Our loading cells pick up small turned parts and must set them down on centre, with a gripper on a robot wrist or a loader arm.
We need a four-jaw pneumatic centring gripper that accepts our own fingers.

1. Volume is 300 a year. This is a mid-priced product: cost matters, but not ahead of reliability.
2. Four jaws, 90° apart, move together in straight lines. Each travels 8 mm at 80 mm/s. The centre of a round part must repeat within 0.1 mm.
3. At 0.5 MPa each jaw closes with 60 N, measured 10 mm ahead of its finger face. Payload is 1.3 kg, with finger friction of 0.16 and a grip that holds three times the weight.
4. Supply air is 0.3 to 0.7 MPa. Some parts are oblong and some are gripped from inside, so two opposite jaws must survive the full force at 0.7 MPa.
5. It stays inside a 100 mm circle with the jaws open, measures at most 175 mm from mounting face to finger faces, and weighs at most 2 kg.
6. Each finger is held by two M5 screws 14 mm apart along the jaw's travel, with a 4 mm cross key midway between them.
7. It bolts to our brackets, and through one plain plate to an ISO 9409-1-31.5-4-M5 wrist, whose flange is 40 mm across.
8. Air comes through two M5 fittings. Our host has the valve, the throttles and a check valve that holds pressure if the supply fails.
9. It reports open and closed at 24 V PNP through M8 three-pin plugs. The switches must be replaceable with the gripper mounted.
10. It works indoors at 5 to 60 °C, without coolant or heavy dust. Greasing must need no dismantling and come no more often than every million cycles.

The designer's answer:

**1. From payload to piston area**

Four jaws at 60 N with friction of 0.16 hold 38 N, which is three times the weight of 1.3 kg. I allow about 30% for friction in seals, levers and slides, so each jaw needs about 85 N before losses.

The worst case is two jaws taking everything at 0.7 MPa. That sizes the levers and pivots.

**2. One piston for all four jaws**

Two pistons, one for each pair, would grip oblong work with all four jaws. A second bore and dividing wall like the first adds 44 mm, making about 198 mm against the 175 allowed. One piston centres round and square work just as well. The price is that only one pair bears on oblong work.

**3. Levers instead of a wedge**

A wedge hook would be shorter and is the strongest rival. It needs four inclined guides, ground on one hardened piece and matched to four jaws; an error in any of them puts one jaw off centre. Bell cranks need pivots, round tips, straight slots and a turned spool with ring grooves. The spool can turn freely, so nothing has to clock it. I accept the longer body.

**4. Two lever lengths with one ratio**

Four equal levers at one station would have pivot bores that run into each other. I stagger them:

- Short levers: pivots 20.5 mm off the axis, 31 mm behind the head's face.
- Long levers: pivots 28 mm off the axis, 54 mm behind the face.

The jaw arms reach 19.5 and 42.5 mm forward. At 1:1 the spool arms would need those lengths too: the short lever's would end 1 mm from the axis and the long one's beyond it. At 3:1 the jaw force is 683 / 12 = 57 N before friction, which is too little. So the ratio is 2:1.

Both levers have arms exactly square to each other. With straight slots at both tips, each jaw moves twice as far as the piston throughout the stroke, so 4.5 mm of piston travel gives 9 mm at each jaw, less about 0.5 mm of play at the lever's tips and pivot. A 4 mm stroke would leave only 7.5 of the 8 mm. The least that serves is (8 + 0.5) / 2 = 4.25 mm, which leaves 0.25 mm for the tolerances of the four lengths that set the stroke, 44 − 16 − 6.5 − 17.

With a 44 mm bore and a 14 mm rod, closing force is 0.5 × π/4 × (44² − 14²) = 683 N, or 85 N a jaw. A 40 mm bore gives 69 N, about 48 N after losses, and fails.

**5. Lever strength and load sharing**

Opening at 0.7 MPa gives 0.7 × π/4 × 44² = 1,064 N. With one pair loaded, each jaw sees 266 N, each spool tip 532 N and each pivot √(266² + 532²) = 595 N. On a 5 mm pin and a 5.9 mm lever that is 20 MPa.

The short lever's jaw arm bends most: 266 × 13.2 / (5.9 × 3.8² / 6) ≈ 250 MPa, or about 300 with the notch effect of its 2.2 mm fillet. Quenched and tempered 42CrMo4 this thin has a yield strength of 900 MPa. The long lever is made deep and the short one slim, so that both yield alike at the jaw. I estimate 2.7 kN/mm for each, still to be tested.

**6. Keeping the spool straight**

If one short lever took all the force, it would tip the spool with 1,064 N × 10.75 mm = 11.4 N m. The 10 mm bronze bush alone would see over 1.1 kN at each end. A guide collar on the spool's front runs in the housing's 30 mm bore, 49 mm ahead of the bush at mid-stroke. With the spool fully back, it cuts this to 1,064 × 10.66 / 46.5 = 244 N at each bearing. The piston then touches its bore only with its seal.

**7. Jaws that slide directly in the head**

The jaws are hardened steel in hard-anodised T-slots, ground to 0.03 mm play at neck and foot. This needs no gibs or rollers. The lever tip keeps each jaw from sliding out. The inner ends are mitred, so the four jaws still clear each other by 1.4 mm when closed.

**8. Stops and seals**

The piston's hub lands on the dividing wall and its back lands on the cover. At these ends the spool still clears the head by 0.75 mm and the bush by 1.25 mm. The magnet sits 0.5 mm behind the hub's face, so the brittle ring takes no blow. Nitrile O-rings seal piston, rod and cover; a fourth, under the rod's end, shuts the screw hole.

**9. Sensing a 4.5 mm stroke**

Two switches over the magnet's middle would both stay on throughout so short a stroke. I place them 9.25 mm to each side of its mid-stroke place, on the flanks of the field. They sit in T-grooves in a flat on the underside. A 27 mm bay at the rear lets each 24 mm switch in from below, and its lead out ahead of the mounting face. A clip takes the pull on the lead.

**10. Mounting and air**

Four M6 threads lie on a 54 mm circle, with a 42 mm recess and a 6 mm dowel hole. The plain plate goes on the wrist first; the M6 heads then pass 27 − 5 − 20 = 2 mm outside the flange. Both M5 ports are on the same flat as the switches. The 2.5 mm airways pass 1,520 mm² × 40 mm/s = 61 cm³/s at about 12 m/s.

**Making 300 a year**

Casting or moulding tools would not pay at this volume, so everything is cut from bar.

- Head: 7075-T6, turned, then slotted from the front in one set-up; hard anodised.
- Housing, cylinder, cover and piston: 6061-T6, turned, then drilled and milled where needed; anodised.
- Rod: C45, turned, ground and hard chromed.
- Spool: 42CrMo4, turned, hardened and ground.
- Levers and jaws: 42CrMo4, milled, hardened and ground.
- Bought: bush, O-rings, magnet, shoulder screws, pins, dowels, screws, switches with their leads and plugs, clips, label.

**Assembly and service**

1. Fit the rod seal, bush and two dowels to the cylinder.
2. Screw the spool to the rod and pass the rod through from the front.
3. Fit seal, gasket and magnet to the piston; screw it to the rod from the rear.
4. Add the housing, then the cover, with four long screws.
5. Feed the levers in through the side slots and fit their pivots.
6. Press the third dowel into the housing. Slide the jaws into the head, lower it over the lever tips and screw it down.
7. Fit the pins' set screws, then the switches and clips.

Grease goes in through the lever slots and the centre opening. At each greasing the piston and rod seals get oil: with the jaws empty, the air vented and the tubes off, a few drops go into the ends of both air tubes, and the air carries them in. A pivot pin is drifted out after its set screws are removed.

**Check against the brief**

1. Volume: the processes suit 300 a year. Cost: not costed.
2. Travel: 2 × 4.5 − 0.5 = 8.5 mm before tolerances, against 8; not shown with them until the four lengths are toleranced to take at most 0.25 mm off the stroke. Speed: to be tested. Centring: to be tested; play in the rod's bush and the spool's collar accounts for under 0.02 mm each way.
3. Force and payload: 60 N and 1.3 kg rest on the 30% friction estimate; to be tested. Grip falls further out, because the jaws tip harder in their slots.
4. One pair at 0.7 MPa: levers met for a single load, at 300 MPa against 900. Their fatigue, the line pressure at their tips and the wear of the pivots at 20 MPa are to be worked out before release. Jaws and T-slots under the fingers' tipping load: to be tested. Running at 0.3 MPa: to be tested.
5. Circle: met, about 87 mm without the host's air fittings. Length: met, 154.5 mm. Mass: met, 1.8 kg estimated.
6. Finger interface: met, two M5 threads 14 mm apart with a 4 mm key groove midway.
7. Mounting: met. A larger wrist needs an offset bracket.
8. Air connections: met. The grip depends on the host's check valve.
9. Signals and plugs: met, 24 V PNP switches with M8 three-pin plugs. Switch access: met. Switching points: to be tested.
10. Temperature and greasing interval: to be tested. Greasing without dismantling: met for spool, levers and jaws; missed for the piston and rod seals, which fresh grease can't reach. They get oil instead, and the air tubes must come off for it; whether the oil suits their first grease and lasts a million cycles is to be tested before release, and the buyer has yet to say whether taking the tubes off is allowed.

I accept these weak spots:

- The open slots rule out coolant and heavy dust.
- Without air, a jaw is about 0.5 mm loose: 0.1 + 2 × 0.1 = 0.3 mm from the lever's tips, and up to 0.08 × 595 / 266 ≈ 0.2 mm from its pivot.
- Fingers must be bored in place: at 2.7 kN/mm, a 0.01 mm mismatch between pairs shifts 27 N. Whether the user can bore them so is still to be asked.

design.py (build123d, millimetres) builds the pieces and their assembly, and ends with product, the parts list, where each made piece names the folder of its shop programs. Its other words: bodies: what moves as one, the first standing still; joins: how the copies of a body hold; joints: a tree, each at 0 in the pose drawn; stops: copies that meet at the end of a range; loops: pins that close a linkage; cables: drawn only; order: each copy with the way it comes from, and how far; show: about six seconds of the product at work; stands: false if it is held, hung or bolted down; mounted: what a wall, door or bench holds; part_of: the larger machine; yearly: how many are made in a year; spec: the ratings, loads, sizes and flows of such a product; drives: what moves each axis; tools: tool points with their payload. Part 1 of 2:

FILE: design.py
"""Four-jaw pneumatic centring gripper: one piston, a grooved spool, two pairs of bell cranks, four T-jaws.

The round pieces are built about Z, which points toward the jaws; Y is up. A name that ends in _AT is a depth behind the head's face.
"""
import math

from build123d import *


# Fits and edges
RUN = 0.05  # play of a sliding fit
GUIDE_PLAY = 0.03  # play of the jaws and of the spool's guide collar, each ground to suit its anodised guide
PILOT_PLAY = 0.04  # play of a centring spigot
PIN_M6 = 0.008  # a dowel pin is this much over its size
PRESS = 0.02  # a hole that a dowel pin is pressed into is reamed this much under size
SLIP = 0.03  # a hole that a pivot is pushed into is reamed this much over size
EDGE = 0.3  # broken edge
LEAD = 0.5  # lead-in of spigots and seats
SEAL_LEAD = (0.6, 1.6)  # 20 degree ramp that an O-ring passes: across, along

# The sizes of running faces hold after coating: the programs leave room for these layers
HARD_LAYER = 0.025  # hard anodising, of which half grows outward
CHROME_LAYER = 0.01

# Screws: ISO 4762 head diameter and key, clearance hole, coarse pitch
CAP_HEAD = {5: (8.5, 4), 6: (10, 5)}
CLEARANCE = {5: 5.5, 6: 6.6}
PITCH = {2.5: 0.45, 5: 0.8, 6: 1}
SET_KEY = {2.5: 1.3, 5: 2.5, 6: 3}
SCREW = 5
COUNTERBORE_D = 9.5
SCREW_ANGLE = 45

# Guide head
HEAD_D = 79
HEAD_L = 23
CENTRE_D = 19
NECK_W = 10
NECK_DEPTH = 7
TEE_W = 16.5
TEE_DEPTH = 14
RELIEF_W = 9.5
RELIEF_DEPTH = 15
HEAD_PCD = 53
HEAD_SCREW_L = 20
HEAD_SCREW_SEAT = 5.2
WINDOW_W = 7  # lever windows in the slots' floor
WINDOW_R = (14, 34)
WINDOW_CORNER = 2.6
HEAD_PILOT_D = 64  # spigot of the housing in the head
HEAD_PILOT_L = 5
RIM_GAP = 0.2  # the head seats on the spigot's face, under its screws, and its rim stays clear

# Lever housing
HOUSING_D = 75
HOUSING_L = 48
HOUSING_BORE = 30  # one bore guides the spool's collar and takes the cylinder's pilot
SLOT_W = 6
SLOT_L = 41
SLOT_RELIEF_W = 7
SLOT_RELIEF_L = 19
HEAD_THREAD_L = 8.4
BODY_THREAD_L = 11.2

# Pivots: distance from the axis, depth, and the mouths of their cross bores
LONG_PIVOT_R = 28
LONG_PIVOT_AT = 54
LONG_MOUTHS = (10.5, 6.5)
LIP_CUT = (8, 0.7)  # diameter and depth of the cut that blunts the wide mouth's feather edge
SHORT_PIVOT_R = 20.5
SHORT_PIVOT_AT = 31
SHORT_MOUTHS = (7.5, 5)
LONG_ANGLES = (90, 270)
SHORT_ANGLES = (0, 180)

# Shoulder screw ISO 7379 6 x 16; places are measured from the slot's middle
SHOULDER_D = 6
SHOULDER_L = 16
SHOULDER_THREAD_L = 9.5
SHOULDER_NECK = (3.86, 2.4)
SHOULDER_HEAD = (10, 4.5)
SHOULDER_SEAT = 7
SHOULDER_COUNTERBORE = 8.5
SHOULDER_EXIT = 17

# Pivot pin ISO 8734 5 x 32 between two set screws; the longer one comes out to drift it
PIN_D = 5
PIN_L = 32
PIN_TOP = 22.5
PIN_SCREW = 6
PIN_SCREW_L = 6
DRIFT_SCREW_L = 20

# Cylinder
BODY_D = 72
CYLINDER_L = 44

BORE = 44
ROD_D = 14
STROKE = 4.5  # 9 mm at the jaws, of which play in the levers takes 0.5
NOSE_L = 4
WALL_L = 16
BUSH_OD = 20  # ISO 2795 bush as it sits: sold oversize outside and inside, it closes to 14 H7 on the mandrel that presses it in
BUSH_L = 10
ROD_HOLE = 14.2
ROD_CORD = 2.5
ROD_GLAND = (18.2, 3.3)  # O-ring groove: diameter, width
ROD_GLAND_LAND = 2.7
BODY_PCD = 58
BODY_SCREW_L = 80
BODY_SCREW_GRIP = 10

# Rear cover
COVER_L = 35
COVER_SPIGOT_L = 6.5
COVER_RING = (40, 2)
COVER_GLAND = (40.8, 2.7)
COVER_GLAND_LAND = 2.2
AIR_POCKET = (24, 15)
REAR_POCKET = (28, 21)

# Mounting face, square to the jaws: four threads, an H7 centring recess and an H7 dowel hole for the host's bracket or plate. One plain plate
# joins it to an ISO 9409-1-31.5-4-M5 wrist: the plate goes on the wrist first, and the M6 heads pass 2 mm outside its 40 mm flange
MOUNT_PCD = 54
MOUNT_SCREW = 6
MOUNT_THREAD_L = 12
MOUNT_RECESS = (42, 4)
MOUNT_DOWEL = (6, 7)
MOUNT_DOWEL_ANGLE = 67.5

# Underside: a flat with two M5 ports and two 8 mm sensor T-grooves
FLAT = 33
PORT = 5
PORT_THREAD_L = 6
AIRWAY_D = 2.5
CLOSE_PORT_AT = 92.5
OPEN_PORT_AT = 121
GROOVE_X = 10
GROOVE_MOUTH = 5.3
GROOVE_LIP = 1.5
GROOVE_W = 6.5
GROOVE_DEPTH = 5
BAY = (7, 27)  # open rear end of each groove: the switch drops in here, and its lead comes out ahead of the mounting face
BAY_CORNER = 2.2

# Dowels ISO 8734 4 x 10, one at each joint of the body
DOWEL_D = 4
DOWEL_L = 10
DOWEL_PRESSED = 6
DOWEL_SLIP_D = 4.1  # the pilots centre the body's sections; the dowels only clock them
DOWEL_ROOM = 1
HEAD_DOWEL_ANGLE = 30
BODY_DOWEL_ANGLE = 150
COVER_DOWEL_ANGLE = 120

# Piston
PISTON_D = 43.7  # only its seal touches the bore: the bush and the spool's collar carry it
PISTON_L = 17
PISTON_HUB = (20.7, 9.5)  # 0.5 under the smallest hole of the brittle magnet, which is fired to plus or minus 0.8
PISTON_RING = (38, 3)
PISTON_GLAND = (38.9, 4)
PISTON_SCREW = 6
PISTON_SCREW_L = 20
MAGNET = (40, 22, 9)
GASKET = (7, 1.5)  # O-ring under the rod's end, which shuts the screw's hole
GASKET_GAP = 1.2

# Rod and drive spool
ROD_AT = 63.5
ROD_SPIGOT = (10, 7)
ROD_THREAD_L = (13.5, 11.5)  # front, rear, from the ends
SPOOL_AT = 21
GUIDE_L = 4.5  # the front collar runs in the housing's bore, 49 mm ahead of the bush, and takes the levers' side load
SPOOL_SPIGOT = (8, 3)
SPOOL_SCREW_L = 55
SPOOL_COLLARS = (25, 18)  # for the short levers, for the long ones
SPOOL_NECKS = (13, 10)
SPOOL_WAIST = 12
COLLAR_T = 3.5
SPOOL_FILLET = 0.6
SPIGOT_ROOM = 0.5

# Jaw: radii as it stands at mid-stroke
JAW_R = (8.5, 38.5)
FOOT_W = 15.5
PAD_H = 4.5
PAD_L = 10
KEY_W = 4
KEY_DEPTH = 3.5
NOSE_DEPTH = 2.5
NOSE_W = 6
NOSE_CHAMFER = 0.8
END_CHAMFER = 0.5  # upright corners of the outer end
UNDERCUT = (0.4, 1)  # grinding relief between neck and foot: depth, height
JAW_FILLET = 0.5  # roots of the cross cuts, against cracks
FINGER_SCREW = 5
FINGER_SINK_D = 5.4
FINGER_THREAD_L = 7
JAW_SLOT_DEPTH = 7.5  # cross slot for the lever's tip

# Levers: both have square arms in one ratio and the same play, so all jaws move alike. The long one is deep and the short one slim,
# so that both have a stiffness of 2.7 kN/mm at the jaw and four jaws share the piston's force
RATIO = 2
LEVER_T = 5.9
JAW_TIP_AT = 11.5
JAW_TIP_D = 7
SPOOL_TIP_D = 6
TIP_PLAY = 0.1  # the tips are hardened as milled
LONG_HUB_R = 6.5
SHORT_HUB_R = 5.5
LONG_ARMS = ((LONG_HUB_R, 1.7), (LONG_HUB_R, 1.7))  # jaw arm, spool arm: half widths at the pivot and at the tip
SHORT_ARMS = ((2.2, 1.3), (2.4, 1.7))
LONG_BELLY = (12, 5)  # inner edge of the long jaw arm: this far from the tip it has this half width
LONG_TIP_CROP = 0.7  # the long lever's tip ends this far past its centre, to clear the spool's neck
LEVER_FILLET = 2.2

# Magnetic switches, sunk below the flat, each with a 0.3 m lead and a moulded M8 plug
SWITCH_L = 24
SWITCH_PLAY = 0.3
SWITCH_SCREW = 2.5
SWITCH_SCREW_L = 4
SWITCH_SCREW_Z = 8
SWITCH_REACH = 7  # from the magnet at its end of the stroke: with the steel rod and screws, 4.3 mT there and less than 1.1 mT at the other end
LEAD_D = 2.6
CLIP_L = 4
PLUG = (9.5, 36)  # M8 x 1, coding A, three pins, to IEC 61076-2-104
PLUG_THREAD = (8, 6.5)
PLUG_RING_L = 11
PLUG_CUP = (6.5, 5.6)  # outside, inside
PLUG_SLEEVE = (5, 11)  # tapered bend relief: its thin end, its length
PLUG_PINS = [(-1.7, 0), (1.7, 0), (0, 1.7)]  # pins 1 and 3 opposite each other, pin 4 square to them
PLUG_X = 16
PLUG_AT = 185  # where the lead enters; the leads are drawn shortened

# Type label
LABEL = (20.5, 18, 0.15)
LABEL_AT = 123.5

# Air: working and highest pressure, MPa
PRESSURE = (0.5, 0.7)

# Places that follow from the sizes
CYLINDER_AT = HEAD_L + HOUSING_L
COVER_AT = CYLINDER_AT + CYLINDER_L
REAR_AT = COVER_AT + COVER_L
PISTON_AT = CYLINDER_AT + WALL_L + STROKE / 2
MAGNET_AT = PISTON_AT + PISTON_HUB[1] - MAGNET[2] / 2
ROD_L = PISTON_AT - ROD_AT
SPOOL_L = ROD_AT - SPOOL_AT
GUIDE_D = HOUSING_BORE - GUIDE_PLAY
BODY_SCREW_AT = CYLINDER_AT - BODY_SCREW_GRIP + BODY_SCREW_L
ROD_GLAND_Z = -WALL_L + ROD_GLAND_LAND + ROD_GLAND[1] / 2
COVER_GLAND_Z = COVER_GLAND_LAND + COVER_GLAND[1] / 2
PISTON_GLAND_Z = -(PISTON_HUB[1] + PISTON_L) / 2
JAW_L = JAW_R[1] - JAW_R[0]
JAW_MID = sum(JAW_R) / 2
JAW_W = NECK_W - GUIDE_PLAY
JAW_SHOULDER = -NECK_DEPTH - GUIDE_PLAY
KEY_X = JAW_L / 2 - PAD_L - KEY_W / 2
PAD_START = KEY_X - KEY_W / 2 - PAD_L
FINGER_HOLES = [(KEY_X + side * (PAD_L + KEY_W) / 2, 0) for side in (-1, 1)]
HEAD_REAR = RIM_GAP - HEAD_L

UP = (Align.CENTER, Align.CENTER, Align.MIN)
DOWN = (Align.CENTER, Align.CENTER, Align.MAX)


def polar(radius, angle):
    return radius * math.cos(math.radians(angle)), radius * math.sin(math.radians(angle))


def circle_of(pcd, start):
    """Four places on a pitch circle."""
    return [polar(pcd / 2, start + 90 * k) for k in range(4)]


HEAD_SCREWS = circle_of(HEAD_PCD, SCREW_ANGLE)
BODY_SCREWS = circle_of(BODY_PCD, SCREW_ANGLE)
MOUNT_SCREWS = circle_of(MOUNT_PCD, 0)
HEAD_DOWEL = polar(HEAD_PCD / 2, HEAD_DOWEL_ANGLE)
BODY_DOWEL = polar(BODY_PCD / 2, BODY_DOWEL_ANGLE)
COVER_DOWEL = polar(BODY_PCD / 2, COVER_DOWEL_ANGLE)
MOUNT_DOWEL_XY = polar(MOUNT_PCD / 2, MOUNT_DOWEL_ANGLE)
DOWEL_PRESS_D = DOWEL_D - PRESS
PRESS_HOLE_L = DOWEL_PRESSED + DOWEL_ROOM
SLIP_HOLE_L = DOWEL_L - DOWEL_PRESSED + DOWEL_ROOM


def lever_tips(pivot_r, pivot_at):
    """Centres of a lever's jaw tip and spool tip, from its pivot: outward, forward."""
    out, forward = JAW_MID - pivot_r, pivot_at - JAW_TIP_AT
    return (out, forward), (-forward / RATIO, out / RATIO)


LONG_TIPS = lever_tips(LONG_PIVOT_R, LONG_PIVOT_AT)
SHORT_TIPS = lever_tips(SHORT_PIVOT_R, SHORT_PIVOT_AT)
SPOOL_GROOVES = (SPOOL_AT - SHORT_PIVOT_AT + SHORT_TIPS[1][1], SPOOL_AT - LONG_PIVOT_AT + LONG_TIPS[1][1])


def chamfered(corners):
    """The points of a closed half section. A corner is (diameter, z), with a third figure for its chamfer: one size, or (across, along)."""
    points = []
    for k, (d, z, *cut) in enumerate(corners):
        if not cut:
            points.append((d / 2, z))
            continue
        across, along = cut[0] if isinstance(cut[0], tuple) else cut * 2
        for d2, z2, *_ in (corners[k - 1], corners[(k + 1) % len(corners)]):
            points.append((d / 2 + math.copysign(across, d2 - d), z) if z2 == z else (d / 2, z + math.copysign(along, z2 - z)))
    return points


def half_section(corners):
    with BuildSketch(Plane.XZ) as section:
        Polygon(*chamfered(corners), align=None)
    return section.sketch


def gland(d, z, width, to_d):
    """Half section of a groove."""
    return half_section([(d, z - width / 2), (to_d, z - width / 2), (to_d, z + width / 2), (d, z + width / 2)])


def front(z):
    return Plane.XY.offset(z)


def back(z):
    """A face that looks rearward."""
    return Plane((0, 0, z), x_dir=(1, 0, 0), z_dir=(0, 0, -1))


def on(face, places):
    """Places (x, y) of the piece on a front or back face."""
    return [face.location * Pos(x, y * face.z_dir.Z) for x, y in places]


def cross_bore(angle, radius, at, along):
    """A place on a pivot's bore in the housing, along from the slot's middle, looking out of the mouth on that side."""
    return Rot(0, 0, angle) * Pos(radius, along, HEAD_L - at) * Rot(-math.copysign(90, along), 0, 0)


def underside(z):
    return Pos(0, -FLAT, z) * Rot(90, 0, 0)


def drill_depth(size, thread_l):
    """A blind tapped hole is drilled 1.5 pitches past its thread."""
    return thread_l + 1.5 * PITCH[size]


def tapped_hole(size, thread_l):
    """The room of a blind tapped hole whose mouth is at z = 0."""
    core = size - PITCH[size]
    with BuildPart(mode=Mode.PRIVATE) as hole:
        revolve(half_section([(0, 0), (size, 0), (size, -thread_l), (core, -thread_l), (core, -drill_depth(size, thread_l)), (0, -drill_depth(size, thread_l))]), Axis.Z)
    return hole.part


def underside_section():
    """What the flat and the sensor grooves take from the round body."""
    with BuildSketch() as section:
        with Locations((0, -FLAT)):
            Rectangle(BODY_D, BODY_D, align=(Align.CENTER, Align.MAX))
        with Locations((-GROOVE_X, -FLAT), (GROOVE_X, -FLAT)):
            Rectangle(GROOVE_MOUTH, GROOVE_DEPTH, align=(Align.CENTER, Align.MIN))
            with Locations((0, GROOVE_LIP)):
                Rectangle(GROOVE_W, GROOVE_DEPTH - GROOVE_LIP, align=(Align.CENTER, Align.MIN))
    return section.sketch


HEAD_SECTION = [
    (CENTRE_D, 0, EDGE), (HEAD_D, 0, LEAD), (HEAD_D, HEAD_REAR, EDGE), (HEAD_PILOT_D, HEAD_REAR, LEAD),
    (HEAD_PILOT_D, HEAD_PILOT_L - HEAD_L), (CENTRE_D, HEAD_PILOT_L - HEAD_L, EDGE),
]


def make_guide_head():
    floor = back(HEAD_PILOT_L - HEAD_L)
    with BuildPart() as head:
        revolve(half_section(HEAD_SECTION), Axis.Z)
        with PolarLocations(0, 2, angular_range=180):  # the two crossing T-slots
            Box(2 * HEAD_D, NECK_W, NECK_DEPTH, align=DOWN, mode=Mode.SUBTRACT)
            Box(2 * HEAD_D, RELIEF_W, RELIEF_DEPTH, align=DOWN, mode=Mode.SUBTRACT)
            with Locations((0, 0, -NECK_DEPTH)):
                Box(2 * HEAD_D, TEE_W, TEE_DEPTH - NECK_DEPTH, align=DOWN, mode=Mode.SUBTRACT)
        for side in (Plane.XZ, Plane.YZ):  # the necks' edges are broken at the face and at the shoulders
            with BuildSketch(side):
                with Locations((0, -NECK_DEPTH / 2)):
                    with GridLocations(NECK_W, NECK_DEPTH, 2, 2):
                        RegularPolygon(EDGE, 4)
            extrude(amount=HEAD_D, both=True, mode=Mode.SUBTRACT)
        with BuildSketch(front(-HEAD_L)):
            with PolarLocations(sum(WINDOW_R) / 2, 4):
                RectangleRounded(WINDOW_R[1] - WINDOW_R[0], WINDOW_W, WINDOW_CORNER)
        extrude(amount=HEAD_L - RELIEF_DEPTH, mode=Mode.SUBTRACT)
        with Locations(*HEAD_SCREWS):
            CounterBoreHole(CLEARANCE[SCREW] / 2, COUNTERBORE_D / 2, HEAD_SCREW_SEAT)
            CounterSinkHole(COUNTERBORE_D / 2, COUNTERBORE_D / 2 + EDGE, HEAD_SCREW_SEAT, 90)
        with Locations(*on(floor, [HEAD_DOWEL])):
            CounterSinkHole(DOWEL_SLIP_D / 2, DOWEL_D / 2 + EDGE, SLIP_HOLE_L, 90)
    return head.part


HOUSING_SECTION = [
    (HOUSING_BORE, HEAD_PILOT_L, LEAD), (HEAD_PILOT_D - PILOT_PLAY, HEAD_PILOT_L, LEAD), (HEAD_PILOT_D - PILOT_PLAY, 0),
    (HOUSING_D, 0, EDGE), (HOUSING_D, -HOUSING_L, EDGE), (HOUSING_BORE, -HOUSING_L, LEAD),
]
LIP_CUT_HEIGHT = math.sqrt((HOUSING_D / 2) ** 2 - (LONG_PIVOT_R + LONG_MOUTHS[0] / 2) ** 2) + LIP_CUT[0] / 2 - LIP_CUT[1]
PIN_THREAD_END = PIN_TOP - 1.5 * PITCH[PIN_SCREW]
PIN_END = PIN_L - PIN_TOP
PIN_BORE_END = PIN_END + 0.5
PIN_SPOT_FACE = PIN_TOP + PIN_SCREW_L


def make_lever_housing():
    with BuildPart() as housing:
        revolve(half_section(HOUSING_SECTION), Axis.Z)
        with Locations((0, 0, -SLOT_L)):
            with PolarLocations(0, 2, angular_range=180):  # four lever slots
                Box(2 * HOUSING_D, SLOT_W, HOUSING_L, align=UP, mode=Mode.SUBTRACT)
        with Locations((0, 0, -SLOT_RELIEF_L)):  # the long levers are guided at their hubs only
            Box(SLOT_RELIEF_W, 2 * HOUSING_D, HOUSING_L, align=UP, mode=Mode.SUBTRACT)
        for angle in LONG_ANGLES:
            with Locations(cross_bore(angle, LONG_PIVOT_R, LONG_PIVOT_AT, SHOULDER_COUNTERBORE)):
                Cylinder(LONG_MOUTHS[0] / 2, HOUSING_D, align=UP, mode=Mode.SUBTRACT)
                Cylinder((SHOULDER_D + SLIP) / 2, SHOULDER_COUNTERBORE + SHOULDER_SEAT, align=DOWN, mode=Mode.SUBTRACT)
            with Locations(cross_bore(angle, LONG_PIVOT_R, LONG_PIVOT_AT, LIP_CUT_HEIGHT) * Rot(0, 90, 0)):
                Cylinder(LIP_CUT[0] / 2, LONG_MOUTHS[0], align=UP, mode=Mode.SUBTRACT)
            with Locations(cross_bore(angle, LONG_PIVOT_R, LONG_PIVOT_AT, -SHOULDER_EXIT)):
                Cylinder(LONG_MOUTHS[1] / 2, HOUSING_D, align=UP, mode=Mode.SUBTRACT)
                Cylinder(SCREW / 2, SHOULDER_EXIT, align=DOWN, mode=Mode.SUBTRACT)
        for angle in SHORT_ANGLES:
            with Locations(cross_bore(angle, SHORT_PIVOT_R, SHORT_PIVOT_AT, PIN_SPOT_FACE)):
                Cylinder(SHORT_MOUTHS[0] / 2, HOUSING_D, align=UP, mode=Mode.SUBTRACT)
                Cylinder(PIN_SCREW / 2, PIN_SPOT_FACE - PIN_THREAD_END, align=DOWN, mode=Mode.SUBTRACT)
                Cylinder((PIN_D + SLIP) / 2, PIN_SPOT_FACE + PIN_BORE_END, align=DOWN, mode=Mode.SUBTRACT)
            with Locations(cross_bore(angle, SHORT_PIVOT_R, SHORT_PIVOT_AT, -PIN_BORE_END)):  # the drift hole, tapped all through
                Cylinder(SHORT_MOUTHS[1] / 2, HOUSING_D, align=UP, mode=Mode.SUBTRACT)
        with Locations(*on(front(HEAD_PILOT_L), HEAD_SCREWS)):
            add(tapped_hole(SCREW, HEAD_THREAD_L), mode=Mode.SUBTRACT)
        with Locations(*on(back(-HOUSING_L), BODY_SCREWS)):
            add(tapped_hole(SCREW, BODY_THREAD_L), mode=Mode.SUBTRACT)
        with Locations(*on(front(HEAD_PILOT_L), [HEAD_DOWEL])):
            CounterSinkHole(DOWEL_PRESS_D / 2, DOWEL_D / 2 + EDGE, PRESS_HOLE_L, 90)
        with Locations(*on(back(-HOUSING_L), [BODY_DOWEL])):
            CounterSinkHole(DOWEL_SLIP_D / 2, DOWEL_D / 2 + EDGE, SLIP_HOLE_L, 90)
    return housing.part


CYLINDER_SECTION = [
    (BUSH_OD, NOSE_L, LEAD), (HOUSING_BORE - PILOT_PLAY, NOSE_L, LEAD), (HOUSING_BORE - PILOT_PLAY, 0), (BODY_D, 0, EDGE),
    (BODY_D, -CYLINDER_L, LEAD), (BORE, -CYLINDER_L, SEAL_LEAD), (BORE, -WALL_L), (ROD_HOLE, -WALL_L, EDGE),
    (ROD_HOLE, NOSE_L - BUSH_L, EDGE), (BUSH_OD, NOSE_L - BUSH_L),
]


def make_cylinder():
    with BuildPart() as cylinder:
        revolve(half_section(CYLINDER_SECTION), Axis.Z)
        revolve(gland(ROD_GLAND[0], ROD_GLAND_Z, ROD_GLAND[1], ROD_D), Axis.Z, mode=Mode.SUBTRACT)
        extrude(underside_section(), -CYLINDER_L, mode=Mode.SUBTRACT)
        with Locations(*BODY_SCREWS):
            Hole(CLEARANCE[SCREW] / 2)
        with Locations(*on(front(0), [BODY_DOWEL]), *on(back(-CYLINDER_L), [COVER_DOWEL])):
            CounterSinkHole(DOWEL_PRESS_D / 2, DOWEL_D / 2 + EDGE, PRESS_HOLE_L, 90)
        with Locations(underside(CYLINDER_AT - CLOSE_PORT_AT)):
            add(tapped_hole(PORT, PORT_THREAD_L), mode=Mode.SUBTRACT)
            Cylinder(AIRWAY_D / 2, FLAT - ROD_D, align=DOWN, mode=Mode.SUBTRACT)
    return cylinder.part


COVER_SECTION = [
    (0, COVER_SPIGOT_L - AIR_POCKET[1]), (AIR_POCKET[0], COVER_SPIGOT_L - AIR_POCKET[1]), (AIR_POCKET[0], COVER_SPIGOT_L, LEAD),
    (BORE - PILOT_PLAY, COVER_SPIGOT_L, LEAD), (BORE - PILOT_PLAY, 0), (BODY_D, 0, LEAD), (BODY_D, -COVER_L, LEAD),
    (MOUNT_RECESS[0], -COVER_L, LEAD), (MOUNT_RECESS[0], MOUNT_RECESS[1] - COVER_L), (REAR_POCKET[0], MOUNT_RECESS[1] - COVER_L, EDGE),
    (REAR_POCKET[0], REAR_POCKET[1] - COVER_L), (0, REAR_POCKET[1] - COVER_L),
]


def make_rear_cover():
    rear = back(-COVER_L)
    with BuildPart() as cover:
        revolve(half_section(COVER_SECTION), Axis.Z)
        revolve(gland(COVER_GLAND[0], COVER_GLAND_Z, COVER_GLAND[1], BORE), Axis.Z, mode=Mode.SUBTRACT)
        extrude(underside_section(), -COVER_L, mode=Mode.SUBTRACT)
        with BuildSketch(Plane.XZ.offset(FLAT)):
            with Locations((-GROOVE_X, -COVER_L), (GROOVE_X, -COVER_L)):
                RectangleRounded(BAY[0], 2 * BAY[1], BAY_CORNER)
        extrude(amount=-GROOVE_DEPTH, mode=Mode.SUBTRACT)
        with Locations(*on(rear, BODY_SCREWS)):
            CounterBoreHole(CLEARANCE[SCREW] / 2, COUNTERBORE_D / 2, REAR_AT - BODY_SCREW_AT)
        with Locations(*on(rear, MOUNT_SCREWS)):
            add(tapped_hole(MOUNT_SCREW, MOUNT_THREAD_L), mode=Mode.SUBTRACT)
        with Locations(*on(rear, [MOUNT_DOWEL_XY])):
            CounterSinkHole(MOUNT_DOWEL[0] / 2, MOUNT_DOWEL[0] / 2 + EDGE, MOUNT_DOWEL[1], 90)
        with Locations(COVER_DOWEL):
            CounterSinkHole(DOWEL_SLIP_D / 2, DOWEL_D / 2 + EDGE, SLIP_HOLE_L, 90)
        with Locations(underside(COVER_AT - OPEN_PORT_AT)):
            add(tapped_hole(PORT, PORT_THREAD_L), mode=Mode.SUBTRACT)
            Cylinder(AIRWAY_D / 2, FLAT, align=DOWN, mode=Mode.SUBTRACT)
    return cover.part


PISTON_SECTION = [
    (ROD_SPIGOT[0], 0, EDGE), (PISTON_HUB[0], 0, EDGE), (PISTON_HUB[0], -PISTON_HUB[1]), (PISTON_D, -PISTON_HUB[1], EDGE),
    (PISTON_D, -PISTON_L, EDGE), (CLEARANCE[PISTON_SCREW], -PISTON_L), (CLEARANCE[PISTON_SCREW], -ROD_SPIGOT[1] - GASKET_GAP),
    (ROD_SPIGOT[0], -ROD_SPIGOT[1] - GASKET_GAP),
]


def make_piston():
    with BuildPart() as piston:
        revolve(half_section(PISTON_SECTION), Axis.Z)
        revolve(gland(PISTON_GLAND[0], PISTON_GLAND_Z, PISTON_GLAND[1], BORE), Axis.Z, mode=Mode.SUBTRACT)
    return piston.part


ROD_END = -ROD_L - ROD_SPIGOT[1]
ROD_SOCKET_Z = -SPOOL_SPIGOT[1] - SPIGOT_ROOM
ROD_SECTION = [
    (0, ROD_SOCKET_Z), (SPOOL_SPIGOT[0], ROD_SOCKET_Z), (SPOOL_SPIGOT[0], 0, LEAD), (ROD_D - RUN, 0, EDGE), (ROD_D - RUN, -ROD_L, SEAL_LEAD),
    (ROD_SPIGOT[0] - PILOT_PLAY, -ROD_L), (ROD_SPIGOT[0] - PILOT_PLAY, ROD_END, EDGE), (0, ROD_END),
]


def make_piston_rod():
    with BuildPart() as rod:
        revolve(half_section(ROD_SECTION), Axis.Z)
        add(tapped_hole(SCREW, ROD_THREAD_L[0]), mode=Mode.SUBTRACT)
        with Locations(back(ROD_END)):
            add(tapped_hole(PISTON_SCREW, ROD_THREAD_L[1]), mode=Mode.SUBTRACT)
    return rod.part


SPOOL_END = -SPOOL_L - SPOOL_SPIGOT[1]
WAIST_Z = (SPOOL_GROOVES[0] - SPOOL_TIP_D / 2 - COLLAR_T, SPOOL_GROOVES[1] + SPOOL_TIP_D / 2 + COLLAR_T)
SPOOL_SECTION = [
    (CLEARANCE[SCREW], 0), (GUIDE_D, 0, LEAD), (GUIDE_D, -GUIDE_L, EDGE), (SPOOL_COLLARS[0], -GUIDE_L),
    (SPOOL_COLLARS[0], WAIST_Z[0]), (SPOOL_WAIST, WAIST_Z[0]), (SPOOL_WAIST, WAIST_Z[1]),
    (SPOOL_COLLARS[1], WAIST_Z[1]), (SPOOL_COLLARS[1], -SPOOL_L, EDGE), (SPOOL_SPIGOT[0] - PILOT_PLAY, -SPOOL_L),
    (SPOOL_SPIGOT[0] - PILOT_PLAY, SPOOL_END, EDGE), (CLEARANCE[SCREW], SPOOL_END),
]


def spool_groove(neck, z, collar):
    """Half section of a lever groove with its lead-ins."""
    a, b = z - SPOOL_TIP_D / 2, z + SPOOL_TIP_D / 2
    return half_section([(neck, a), (collar - 2 * EDGE, a), (collar, a - EDGE), (collar, b + EDGE), (collar - 2 * EDGE, b), (neck, b)])


def make_drive_spool():
    with BuildPart() as spool:
        revolve(half_section(SPOOL_SECTION), Axis.Z)
        for neck, z, collar in zip(SPOOL_NECKS, SPOOL_GROOVES, SPOOL_COLLARS):
            revolve(spool_groove(neck, z, collar), Axis.Z, mode=Mode.SUBTRACT)
        roots = spool.edges().filter_by(GeomType.CIRCLE).filter_by(lambda e: round(2 * e.radius, 3) in (*SPOOL_NECKS, SPOOL_WAIST))
        fillet(roots, SPOOL_FILLET)
        fillet(spool.edges().filter_by(GeomType.CIRCLE).filter_by_position(Axis.Z, -SPOOL_L, -SPOOL_L).sort_by(SortBy.RADIUS)[0], SPOOL_FILLET)
    return spool.part


def arm_corners(tip, root, neck):
    """A tapered arm between a circle round the pivot and the neck behind a tip."""
    way = math.degrees(math.atan2(tip[1], tip[0]))
    spread = math.degrees(math.acos((root - neck) / math.hypot(*tip)))
    right, left = (Vector(polar(1, way + side * spread)) for side in (-1, 1))
    return right * root, Vector(tip) + right * neck, Vector(tip) + left * neck, left * root


def jaw_arm(tip, root, neck, belly=None):
    """Corners of the arm that moves a jaw; a belly deepens it on the side of the spool."""
    *edge, last = arm_corners(tip, root, neck)
    if belly:
        way = Vector(tip).normalized()
        edge.append(Vector(tip) - way * belly[0] + Vector(-way.Y, way.X) * belly[1])
    return *edge, last


def bell_crank(tips, hub_r, arms, pin_d, crop=SPOOL_TIP_D, belly=None):
    """A lever about its pivot: X outward, Y toward the jaw."""
    jaw_tip, spool_tip = tips
    with BuildPart() as lever:
        with BuildSketch() as profile:
            Circle(hub_r)
            Polygon(*jaw_arm(jaw_tip, *arms[0], belly), align=None)
            Polygon(*arm_corners(spool_tip, *arms[1]), align=None)
            with Locations(jaw_tip):
                Circle((JAW_TIP_D - TIP_PLAY) / 2)
            with Locations(spool_tip):
                Circle((SPOOL_TIP_D - TIP_PLAY) / 2)
            fillet([v for v in profile.vertices() if is_notch(profile.face(), v)], LEVER_FILLET)
            with Locations((spool_tip[0] - crop, spool_tip[1])):
                Rectangle(SPOOL_TIP_D, SPOOL_TIP_D, align=(Align.MAX, Align.CENTER), mode=Mode.SUBTRACT)
            Circle((pin_d + RUN) / 2, mode=Mode.SUBTRACT)
        extrude(amount=LEVER_T / 2, both=True)
    return lever.part


def is_notch(face, corner):
    """Whether metal fills more than half the turn round a corner."""
    return sum(face.is_inside(Vector(corner) + Vector(polar(0.1, angle))) for angle in range(0, 360, 10)) > 19


def make_long_lever():
    return bell_crank(LONG_TIPS, LONG_HUB_R, LONG_ARMS, SHOULDER_D, LONG_TIP_CROP, LONG_BELLY)


def make_short_lever():
    return bell_crank(SHORT_TIPS, SHORT_HUB_R, SHORT_ARMS, PIN_D + PIN_M6)


MITRE_END = -JAW_L / 2 + (FOOT_W - NOSE_W) / 2
JAW_PLAN = [
    (-JAW_L / 2, -NOSE_W / 2), (MITRE_END, -FOOT_W / 2), (JAW_L / 2, -FOOT_W / 2),
    (JAW_L / 2, FOOT_W / 2), (MITRE_END, FOOT_W / 2), (-JAW_L / 2, NOSE_W / 2),
]


def make_jaw():
    """X points outward; z = 0 is level with the head's face."""
    with BuildPart() as jaw:
        with BuildSketch(front(-TEE_DEPTH)):  # mitred, so that four noses can meet
            Polygon(*JAW_PLAN, align=None)
        extrude(amount=TEE_DEPTH + PAD_H)
        with Locations((0, 0, JAW_SHOULDER)):
            with GridLocations(0, JAW_W + FOOT_W, 1, 2):
                Box(JAW_L, FOOT_W, TEE_DEPTH, align=UP, mode=Mode.SUBTRACT)
            with GridLocations(0, JAW_W, 1, 2):
                Box(JAW_L, 2 * UNDERCUT[0], UNDERCUT[1], align=UP, mode=Mode.SUBTRACT)
        with BuildSketch(front(JAW_SHOULDER)):  # the outer end's corners
            with Locations((JAW_L / 2, -JAW_W / 2), (JAW_L / 2, JAW_W / 2)):
                RegularPolygon(END_CHAMFER, 4)
        extrude(amount=TEE_DEPTH, mode=Mode.SUBTRACT)
        with Locations((PAD_START, 0, -NOSE_DEPTH)):
            Box(JAW_L, FOOT_W, TEE_DEPTH, align=(Align.MAX, Align.CENTER, Align.MIN), mode=Mode.SUBTRACT)
        with Locations((KEY_X, 0, PAD_H)):  # the finger's key groove
            Box(KEY_W, FOOT_W, KEY_DEPTH, align=DOWN, mode=Mode.SUBTRACT)
        with Locations((0, 0, -TEE_DEPTH)):
            Box(JAW_TIP_D, FOOT_W, JAW_SLOT_DEPTH, align=UP, mode=Mode.SUBTRACT)
        floors = (-NOSE_DEPTH, PAD_H - KEY_DEPTH, JAW_SLOT_DEPTH - TEE_DEPTH)
        fillet([e for e in jaw.edges().filter_by(Axis.Y) if round(e.center().Z, 3) in floors and e.center().X > MITRE_END], JAW_FILLET)
        chamfer(jaw.edges().filter_by(Axis.Y).group_by(Axis.Z)[0].filter_by(lambda e: abs(e.center().X) < JAW_TIP_D), EDGE)
        chamfer(jaw.edges().filter_by(Axis.Y).group_by(Axis.X)[0].sort_by(Axis.Z)[-1], NOSE_CHAMFER)
        with Locations(*on(front(PAD_H), FINGER_HOLES)):
            add(tapped_hole(FINGER_SCREW, FINGER_THREAD_L), mode=Mode.SUBTRACT)
            CounterSinkHole(FINGER_SCREW / 2, FINGER_SINK_D / 2, FINGER_THREAD_L, 90)
    return jaw.part


# Bought parts


def cap_screw(size, length):
    head_d, key = CAP_HEAD[size]
    with BuildPart() as screw:
        revolve(half_section([(0, size), (head_d, size, 0.1 * size), (head_d, 0), (size, 0), (size, -length, 0.6), (0, -length)]), Axis.Z)
        with BuildSketch(front(size)):
            RegularPolygon(key / 2, 6, major_radius=False)
        extrude(amount=-0.55 * size, mode=Mode.SUBTRACT)
    return screw.part


def set_screw(size, length):
    with BuildPart() as screw:
        revolve(half_section([(0, 0), (size, 0), (size, -length, 0.12 * size), (0, -length)]), Axis.Z)
        with BuildSketch():
            RegularPolygon(SET_KEY[size] / 2, 6, major_radius=False)
        extrude(amount=-0.45 * size, mode=Mode.SUBTRACT)
    return screw.part


def make_shoulder_screw():
    (head_d, head_l), (neck_d, neck_l) = SHOULDER_HEAD, SHOULDER_NECK
    with BuildPart() as screw:
        revolve(half_section([
            (0, SHOULDER_L + head_l), (head_d, SHOULDER_L + head_l, 0.4), (head_d, SHOULDER_L), (SHOULDER_D, SHOULDER_L), (SHOULDER_D, 0, 0.2),
            (neck_d, 0), (neck_d, -neck_l), (SCREW, -neck_l), (SCREW, -SHOULDER_THREAD_L, LEAD), (0, -SHOULDER_THREAD_L),
        ]), Axis.Z)
        with BuildSketch(front(SHOULDER_L + head_l)):
            RegularPolygon(SET_KEY[SHOULDER_D] / 2, 6, major_radius=False)
        extrude(amount=-2.4, mode=Mode.SUBTRACT)
    return screw.part


def dowel(d, length):
    with BuildPart() as pin:
        revolve(half_section([(0, length), (d + PIN_M6, length, EDGE), (d + PIN_M6, 0, (0.2, 0.7)), (0, 0)]), Axis.Z)
    return pin.part


def ring(outer, inner, length, edge):
    with BuildPart() as part:
        Cylinder(outer / 2, length, align=UP)
        Hole(inner / 2)
        chamfer(part.edges().filter_by(GeomType.CIRCLE), edge)
    return part.part


def o_ring(bore, cord):
    with BuildPart() as seal:
        Torus((bore + cord) / 2, cord / 2)
    return seal.part


SWITCH_SCREW_SEAT = Pos(0, GROOVE_DEPTH - SWITCH_SCREW_L, SWITCH_SCREW_Z) * Rot(90, 0, 0)


def groove_filler(play):
    """Section of what sits in an 8 mm T-groove; y = 0 is level with the flat."""
    with BuildSketch() as section:
        Rectangle(GROOVE_MOUTH - play, GROOVE_LIP, align=(Align.CENTER, Align.MIN))
        with Locations((0, GROOVE_LIP)):
            Rectangle(GROOVE_W - play, GROOVE_DEPTH - GROOVE_LIP - play, align=(Align.CENTER, Align.MIN))
    return section.sketch


def make_switch():
    """Its set screw bears on the groove's floor and lifts it against the lips."""
    with BuildPart() as switch:
        extrude(groove_filler(SWITCH_PLAY), SWITCH_L / 2, both=True)
        with Locations(SWITCH_SCREW_SEAT):
            Hole(SWITCH_SCREW / 2)
    return switch.part


def make_lead_clip():
    """Drawn as it sits, sprung against the groove and shut round the lead."""
    with BuildPart() as clip:
        extrude(groove_filler(0), CLIP_L)
        with Locations((0, GROOVE_DEPTH / 2)):
            Hole(LEAD_D / 2)
            Box(LEAD_D / 2, GROOVE_DEPTH, CLIP_L, align=(Align.CENTER, Align.MIN, Align.MIN), mode=Mode.SUBTRACT)
    return clip.part


def make_plug():
    """Moulded on the lead, which enters at z = 0; its three pins stand in a cup, and their uneven pattern keys it."""
    (d, length), ring_z = PLUG, PLUG_RING_L - PLUG[1]
    floor = PLUG_THREAD[1] - length
    with BuildPart() as plug:
        revolve(half_section([
            (0, 0), (PLUG_SLEEVE[0], 0), (d, -PLUG_SLEEVE[1]), (d, ring_z), (PLUG_CUP[0], ring_z),
            (PLUG_CUP[0], -length), (PLUG_CUP[1], -length), (PLUG_CUP[1], floor), (0, floor),
        ]), Axis.Z)
        with Locations(*on(front(floor), PLUG_PINS)):
            Cylinder(0.5, 5, align=DOWN)
    return plug.part


def make_plug_ring():
    """The plug's threaded ring, with its fluted grip."""
    (d, length), (thread_d, thread_l) = PLUG, PLUG_THREAD
    with BuildPart() as nut:
        with BuildSketch(front(thread_l - length)):
            Circle(d / 2)
            with PolarLocations(d / 2, 18):
                Circle(0.35, mode=Mode.SUBTRACT)
        extrude(amount=PLUG_RING_L - thread_l)
        with Locations((0, 0, -length)):
            Cylinder(thread_d / 2, thread_l, align=UP)
            Cylinder(PLUG_CUP[0] / 2, PLUG_RING_L, align=UP, mode=Mode.SUBTRACT)
    return nut.part


def make_label():
    width, length, thickness = LABEL
    with BuildPart() as label:
        Cylinder(BODY_D / 2 + thickness, length, align=DOWN)
        Hole(BODY_D / 2)
        with BuildSketch(Plane.XZ):
            with Locations((0, -length / 2)):
                RectangleRounded(width, length, 1.5)
        extrude(amount=-BODY_D, mode=Mode.INTERSECT)
    return label.part


# The gripper is held level, jaws toward -y
AXIS_HEIGHT = HEAD_D / 2
LYING = Pos(0, 0, AXIS_HEIGHT) * Rot(90, 0, 0)
FLIP = Rot(180, 0, 0)
JAW_ANGLES = SHORT_ANGLES + LONG_ANGLES
JAW_NAMES = ("right", "left", "top", "bottom")
SWITCH_PLACES = [(side * GROOVE_X, MAGNET_AT + side * (STROKE / 2 + SWITCH_REACH)) for side in (-1, 1)]  # open, closed
CLIP_AT = REAR_AT - BAY[1]
PLUG_PLACES = [(side * PLUG_X, PLUG[0] / 2 - AXIS_HEIGHT) for side in (-1, 1)]


def at(depth, x=0, y=0):
    return LYING * Pos(x, y, -depth)


def radial(angle, radius, depth):
    return LYING * Rot(0, 0, angle) * Pos(radius, 0, -depth)


def in_pivot(angle, along):
    radius, depth = (LONG_PIVOT_R, LONG_PIVOT_AT) if angle in LONG_ANGLES else (SHORT_PIVOT_R, SHORT_PIVOT_AT)
    return at(HEAD_L) * cross_bore(angle, radius, depth, along)

if __name__ == "__main__":
    jaw, long_lever, short_lever = make_jaw(), make_long_lever(), make_short_lever()
    head_screw, body_screw, locating_dowel = cap_screw(SCREW, HEAD_SCREW_L), cap_screw(SCREW, BODY_SCREW_L), dowel(DOWEL_D, DOWEL_L)
    shoulder_screw, pivot_pin = make_shoulder_screw(), dowel(PIN_D, PIN_L)
    pin_screw, drift_screw, switch_screw = set_screw(PIN_SCREW, PIN_SCREW_L), set_screw(SCREW, DRIFT_SCREW_L), set_screw(SWITCH_SCREW, SWITCH_SCREW_L)
    switch, clip, plug, plug_ring = make_switch(), make_lead_clip(), make_plug(), make_plug_ring()
    assembly = Compound(children=[
        at(0) * make_guide_head(),  # Guide head-1
        at(HEAD_L) * make_lever_housing(),  # Lever housing-1
        at(CYLINDER_AT) * make_cylinder(),  # Cylinder-1
        at(COVER_AT) * make_rear_cover(),  # Rear cover-1
        at(PISTON_AT) * make_piston(),  # Piston-1
        at(ROD_AT) * make_piston_rod(),  # Piston rod-1
        at(SPOOL_AT) * make_drive_spool(),  # Drive spool-1
        *[radial(a, SHORT_PIVOT_R, SHORT_PIVOT_AT) * Rot(90, 0, 0) * short_lever for a in SHORT_ANGLES],  # Short lever
        *[radial(a, LONG_PIVOT_R, LONG_PIVOT_AT) * Rot(90, 0, 0) * long_lever for a in LONG_ANGLES],  # Long lever
        *[radial(a, JAW_MID, 0) * jaw for a in JAW_ANGLES],  # Jaw
        *[at(HEAD_SCREW_SEAT, *xy) * head_screw for xy in HEAD_SCREWS],  # Head screw
        *[at(BODY_SCREW_AT, *xy) * FLIP * body_screw for xy in BODY_SCREWS],  # Body screw
        at(SPOOL_AT) * cap_screw(SCREW, SPOOL_SCREW_L),  # Spool screw-1
        at(PISTON_AT + PISTON_L) * FLIP * cap_screw(PISTON_SCREW, PISTON_SCREW_L),  # Piston screw-1
        *[in_pivot(a, -SHOULDER_SEAT) * FLIP * shoulder_screw for a in LONG_ANGLES],  # Shoulder screw
        *[in_pivot(a, PIN_TOP) * Pos(0, 0, -PIN_L) * pivot_pin for a in SHORT_ANGLES],  # Pivot pin
        *[in_pivot(a, PIN_SPOT_FACE) * pin_screw for a in SHORT_ANGLES],  # Pin set screw
        *[in_pivot(a, -PIN_END - DRIFT_SCREW_L) * drift_screw for a in SHORT_ANGLES],  # Drift hole screw
        at(HEAD_L - HEAD_PILOT_L + DOWEL_PRESSED, *HEAD_DOWEL) * locating_dowel,  # Dowel-1
        at(CYLINDER_AT + DOWEL_PRESSED, *BODY_DOWEL) * locating_dowel,  # Dowel-2
        at(COVER_AT - DOWEL_PRESSED, *COVER_DOWEL) * FLIP * locating_dowel,  # Dowel-3
        at(CYLINDER_AT - NOSE_L + BUSH_L) * ring(BUSH_OD, ROD_D, BUSH_L, 0.4),  # Rod bush-1
        at(PISTON_AT + PISTON_HUB[1]) * ring(*MAGNET, LEAD),  # Ring magnet-1
        at(PISTON_AT - PISTON_GLAND_Z) * o_ring(*PISTON_RING),  # Piston seal-1
        at(CYLINDER_AT - ROD_GLAND_Z) * o_ring(ROD_D, ROD_CORD),  # Rod seal-1
        at(COVER_AT - COVER_GLAND_Z) * o_ring(*COVER_RING),  # Cover seal-1
        at(PISTON_AT + ROD_SPIGOT[1] + GASKET_GAP / 2) * o_ring(*GASKET),  # Piston gasket-1
        *[at(depth, x, -FLAT) * switch for x, depth in SWITCH_PLACES],  # Magnetic switch
        *[at(depth, x, -FLAT) * SWITCH_SCREW_SEAT * switch_screw for x, depth in SWITCH_PLACES],  # Switch screw
        *[at(CLIP_AT, x, -FLAT) * clip for x, _ in SWITCH_PLACES],  # Lead clip
        *[at(PLUG_AT, *xy) * plug for xy in PLUG_PLACES],  # Switch plug
        *[at(PLUG_AT, *xy) * plug_ring for xy in PLUG_PLACES],  # Plug ring
        at(LABEL_AT) * make_label(),  # Type label-1
    ])

FORWARD, REARWARD, BELOW = [0, -1, 0], [0, 1, 0], [0, 0, -1]
CLOSING_AREA = math.pi / 4 * (BORE**2 - ROD_D**2)
OPENING_AREA = math.pi / 4 * BORE**2
JAW_FORCE = 60  # N closing on each jaw at the working pressure, 10 mm ahead of the pads: 85 N less the friction of the greased seals, levers and slides
PAYLOAD = 1.3  # kg: fingers with a friction of 0.16 hold three times its weight


def point(place):
    return [round(v, 3) for v in place.position]


def outward(angle):
    x, z = polar(1, angle)
    return [round(x), 0, round(z)]


def copies(name, count):
    return [f"{name}-{k + 1}" for k in range(count)]


def linkage(name, angle):
    """The hinge of one lever, the slide of its jaw, and the two tips that close its loops."""
    radius, depth, tips = (LONG_PIVOT_R, LONG_PIVOT_AT, LONG_TIPS) if angle in LONG_ANGLES else (SHORT_PIVOT_R, SHORT_PIVOT_AT, SHORT_TIPS)
    jaw_tip, spool_tip = (point(radial(angle, radius + out, depth - forward)) for out, forward in tips)
    pin = outward(angle + 90)
    swing = [round(math.degrees(math.asin((tips[0][0] + side * STROKE * RATIO / 2) / math.hypot(*tips[0])) - math.atan2(*tips[0])), 2) for side in (-1, 1)]
    joints = [
        {"name": f"{name} lever", "type": "hinge", "on": "frame", "moves": f"{name} lever", "at": point(radial(angle, radius, depth)), "axis": pin, "range": swing},
        {"name": f"{name} jaw", "type": "slide", "on": "frame", "moves": f"{name} jaw", "at": jaw_tip, "axis": outward(angle), "range": [-STROKE * RATIO / 2, STROKE * RATIO / 2]},
    ]
    loops = [
        {"type": "slot", "between": ["piston", f"{name} lever"], "at": spool_tip, "axis": pin, "along": outward(angle)},
        {"type": "slot", "between": [f"{name} jaw", f"{name} lever"], "at": jaw_tip, "axis": pin, "along": FORWARD},
    ]
    return joints, loops


def switch_lead(x, depth, plug_xy):
    """From the switch back along its groove, through the clip, out of the bay and past the rim of the mounting face to its plug."""
    in_groove = GROOVE_DEPTH / 2 - FLAT
    places = [at(depth + SWITCH_L / 2, x, in_groove), at(CLIP_AT, x, in_groove), at(REAR_AT, x, LEAD_D / 2 - AXIS_HEIGHT), at(PLUG_AT, *plug_xy)]
    return {"d": LEAD_D, "finish": "black rubber", "through": [["frame", point(place), REARWARD] for place in places]}


def through_bay(depth):
    """The way out for what sits in a groove: back to the middle of the bay, then down."""
    return [[0, REAR_AT - BAY[1] / 2 - depth, 0], [0, 0, -2 * GROOVE_DEPTH]]


def thread(male, size, start, end):
    return [{"male": male, "d": size, "pitch": PITCH[size], "from": start, "to": end}]


LINKAGES = [linkage(name, angle) for name, angle in zip(JAW_NAMES, JAW_ANGLES)]
LEVERS = copies("Short lever", 2) + copies("Long lever", 2)
CLEAR_ANODISED = "#a2a49a anodised aluminium"
M8_PLUG = "moulded cable plug M8 A, 3 pins, straight, 60 V, 3 A, IP67, on the sensor's lead"

product = {
    "name": "Four-jaw pneumatic centring gripper",
    "yearly": 300,
    "pieces": {
        "Guide head": {"folder": "guide_head", "material": "aluminium 7075-T6", "finish": "#6e6c44 anodised aluminium"},
        "Lever housing": {"folder": "lever_housing", "material": "aluminium 6061-T6", "finish": CLEAR_ANODISED},
        "Cylinder": {"folder": "cylinder", "material": "aluminium 6061-T6", "finish": CLEAR_ANODISED},
        "Rear cover": {"folder": "rear_cover", "material": "aluminium 6061-T6", "finish": CLEAR_ANODISED},
        "Piston": {"folder": "piston", "material": "aluminium 6061-T6", "finish": "anodised aluminium"},
        "Piston rod": {"folder": "piston_rod", "material": "steel C45", "finish": "chrome"},
        "Drive spool": {"folder": "drive_spool", "material": "alloy steel 42CrMo4", "finish": "blackened steel"},
        "Long lever": {"folder": "long_lever", "material": "alloy steel 42CrMo4", "finish": "blackened steel"},
        "Short lever": {"folder": "short_lever", "material": "alloy steel 42CrMo4", "finish": "blackened steel"},
        "Jaw": {"folder": "jaw", "material": "alloy steel 42CrMo4", "finish": "ground steel"},
        "Head screw": {"bought": f"ISO4762 M{SCREW}x{HEAD_SCREW_L}", "finish": "blackened steel"},
        "Body screw": {"bought": f"ISO4762 M{SCREW}x{BODY_SCREW_L}", "finish": "blackened steel"},
        "Spool screw": {"bought": f"ISO4762 M{SCREW}x{SPOOL_SCREW_L}", "finish": "blackened steel"},
        "Piston screw": {"bought": f"ISO4762 M{PISTON_SCREW}x{PISTON_SCREW_L}", "finish": "blackened steel"},
        "Pin set screw": {"bought": f"ISO4026 M{PIN_SCREW}x{PIN_SCREW_L}", "finish": "blackened steel"},
        "Drift hole screw": {"bought": f"ISO4026 M{SCREW}x{DRIFT_SCREW_L}", "finish": "blackened steel"},
        # Each switch is sold with its screw, lead and plug; they are listed apart
        "Switch screw": {"bought": f"ISO4026 M{SWITCH_SCREW}x{SWITCH_SCREW_L}"},
        "Shoulder screw": {"bought": "shoulder screw 6 x 16, M5, ISO 7379, 12.9", "material": "alloy steel 12.9", "finish": "blackened steel", "grams": 7.3,
                           "threads": thread(True, SCREW, [0, 0, -SHOULDER_NECK[1]], [0, 0, -SHOULDER_THREAD_L])},
        "Pivot pin": {"bought": "hardened dowel pin 5 m6 x 32, steel, ISO 8734", "material": "hardened steel, 60 HRC", "finish": "ground steel", "grams": 4.9},
        "Dowel": {"bought": "hardened dowel pin 4 m6 x 10, steel, ISO 8734", "material": "hardened steel, 60 HRC", "finish": "ground steel", "grams": 1},
        "Rod bush": {"bought": "sintered bronze bush 14 x 20 x 10, ISO 2795", "material": "sintered bronze SINT-A50, oil-soaked", "finish": "bronze", "grams": 10.6},
        "Ring magnet": {"bought": "ferrite ring magnet 40 x 22 x 9, magnetised along", "material": "hard ferrite", "finish": "blackened grey ferrite", "grams": 38.7},
        "Piston seal": {"bought": "ORING {}x{}".format(*PISTON_RING), "material": "rubber NBR"},
        "Rod seal": {"bought": f"ORING {ROD_D}x{ROD_CORD}", "material": "rubber NBR"},
        "Cover seal": {"bought": "ORING {}x{}".format(*COVER_RING), "material": "rubber NBR"},
        "Piston gasket": {"bought": "ORING {}x{}".format(*GASKET), "material": "rubber NBR"},
        "Magnetic switch": {"bought": "magnetic cylinder sensor for 8 mm T-groove, PNP, 24 V 100 mA, 2.6 mT, 0.3 m three-core lead", "material": "pa66", "finish": "black plastic", "grams": 2,
                            "threads": thread(False, SWITCH_SCREW, [0, 0, SWITCH_SCREW_Z], [0, GROOVE_DEPTH - SWITCH_PLAY, SWITCH_SCREW_Z])},
        "Lead clip": {"bought": "cable clip for 8 mm T-groove", "material": "pa66", "finish": "black plastic", "grams": 0.1},
        "Switch plug": {"bought": M8_PLUG, "material": "TPU", "finish": "black plastic", "grams": 2},
        "Plug ring": {"bought": M8_PLUG, "material": "brass, nickel plated", "finish": "nickel", "grams": 2.2},
        "Type label": {"bought": "self-adhesive polyester label 20.5 x 18", "material": "PET", "finish": "#d9dce2 plastic", "grams": 0.1},
    },
    "bodies": {
        "frame": ["Rear cover-1", "Cylinder-1", "Lever housing-1", "Guide head-1"],
        "piston": ["Piston-1", "Piston rod-1", "Drive spool-1", "Spool screw-1", "Piston screw-1", "Ring magnet-1", "Piston seal-1", "Piston gasket-1"],
        **{f"{name} lever": [lever] for name, lever in zip(JAW_NAMES, LEVERS)},
        **{f"{name} jaw": [jaw] for name, jaw in zip(JAW_NAMES, copies("Jaw", 4))},
    },
    # Every screw but the switches' also has medium threadlocker, which is not listed as a join
    "joins": [
        ["Rod bush-1", "Cylinder-1", "press"],
        ["Dowel-1", "Lever housing-1", "press"],
        ["Dowel-2", "Cylinder-1", "press"],
        ["Dowel-3", "Cylinder-1", "press"],
        *[[clip, "Rear cover-1", "clamp"] for clip in copies("Lead clip", 2)],
        ["Ring magnet-1", "Piston-1", "glue"],
        ["Type label-1", "Rear cover-1", "glue"],
    ],
    # The piston is also free to turn, which moves nothing else; it is listed as a slide
    "joints": [
        {"name": "piston", "type": "slide", "on": "frame", "moves": "piston", "at": point(at(CYLINDER_AT)), "axis": FORWARD, "range": [-STROKE / 2, STROKE / 2]},
        *[joint for joints, _ in LINKAGES for joint in joints],
    ],
    "loops": [loop for _, loops in LINKAGES for loop in loops],
    "stops": [
        {"joint": "piston", "at": STROKE / 2, "between": ["Piston-1", "Cylinder-1"]},
        {"joint": "piston", "at": -STROKE / 2, "between": ["Piston-1", "Rear cover-1"]},
    ],
    # Rated and peak are for closing; opening gives 760 and 1064 N, and the host's throttles set the speed
    "drives": [{"joint": "piston", "by": ["Cylinder-1", "Piston-1"], "rated": round(CLOSING_AREA * PRESSURE[0]), "peak": round(CLOSING_AREA * PRESSURE[1]), "speed": 40, "brake": False}],
    # The work hangs in the user's four fingers, not on the head
    "tools": [{"on": "Guide head-1", "at": point(at(-PAD_H - PAD_L)), "payload_kg": PAYLOAD}],
    # Air: 0.3 to 0.7 MPa from the host's 5/2 valve; the cylinder's M5 port closes the jaws, the cover's opens them. Fittings are the host's.
    # 24 V DC from the host's controller, 10 mA for each switch and 100 mA at most for its output; pin 1 plus, 3 minus, 4 signal.
    # Switch 1 (open) reaches its input by lead 1 and plug 1, switch 2 (closed) by lead 2 and plug 2. The stop circuit is the host's.
    # The clips take the pull off the switches. The plugs screw into the host's M8 sensor cables, which are tied to its arm and are not drawn.
    "cables": [switch_lead(*place, plug_xy) for place, plug_xy in zip(SWITCH_PLACES, PLUG_PLACES)],
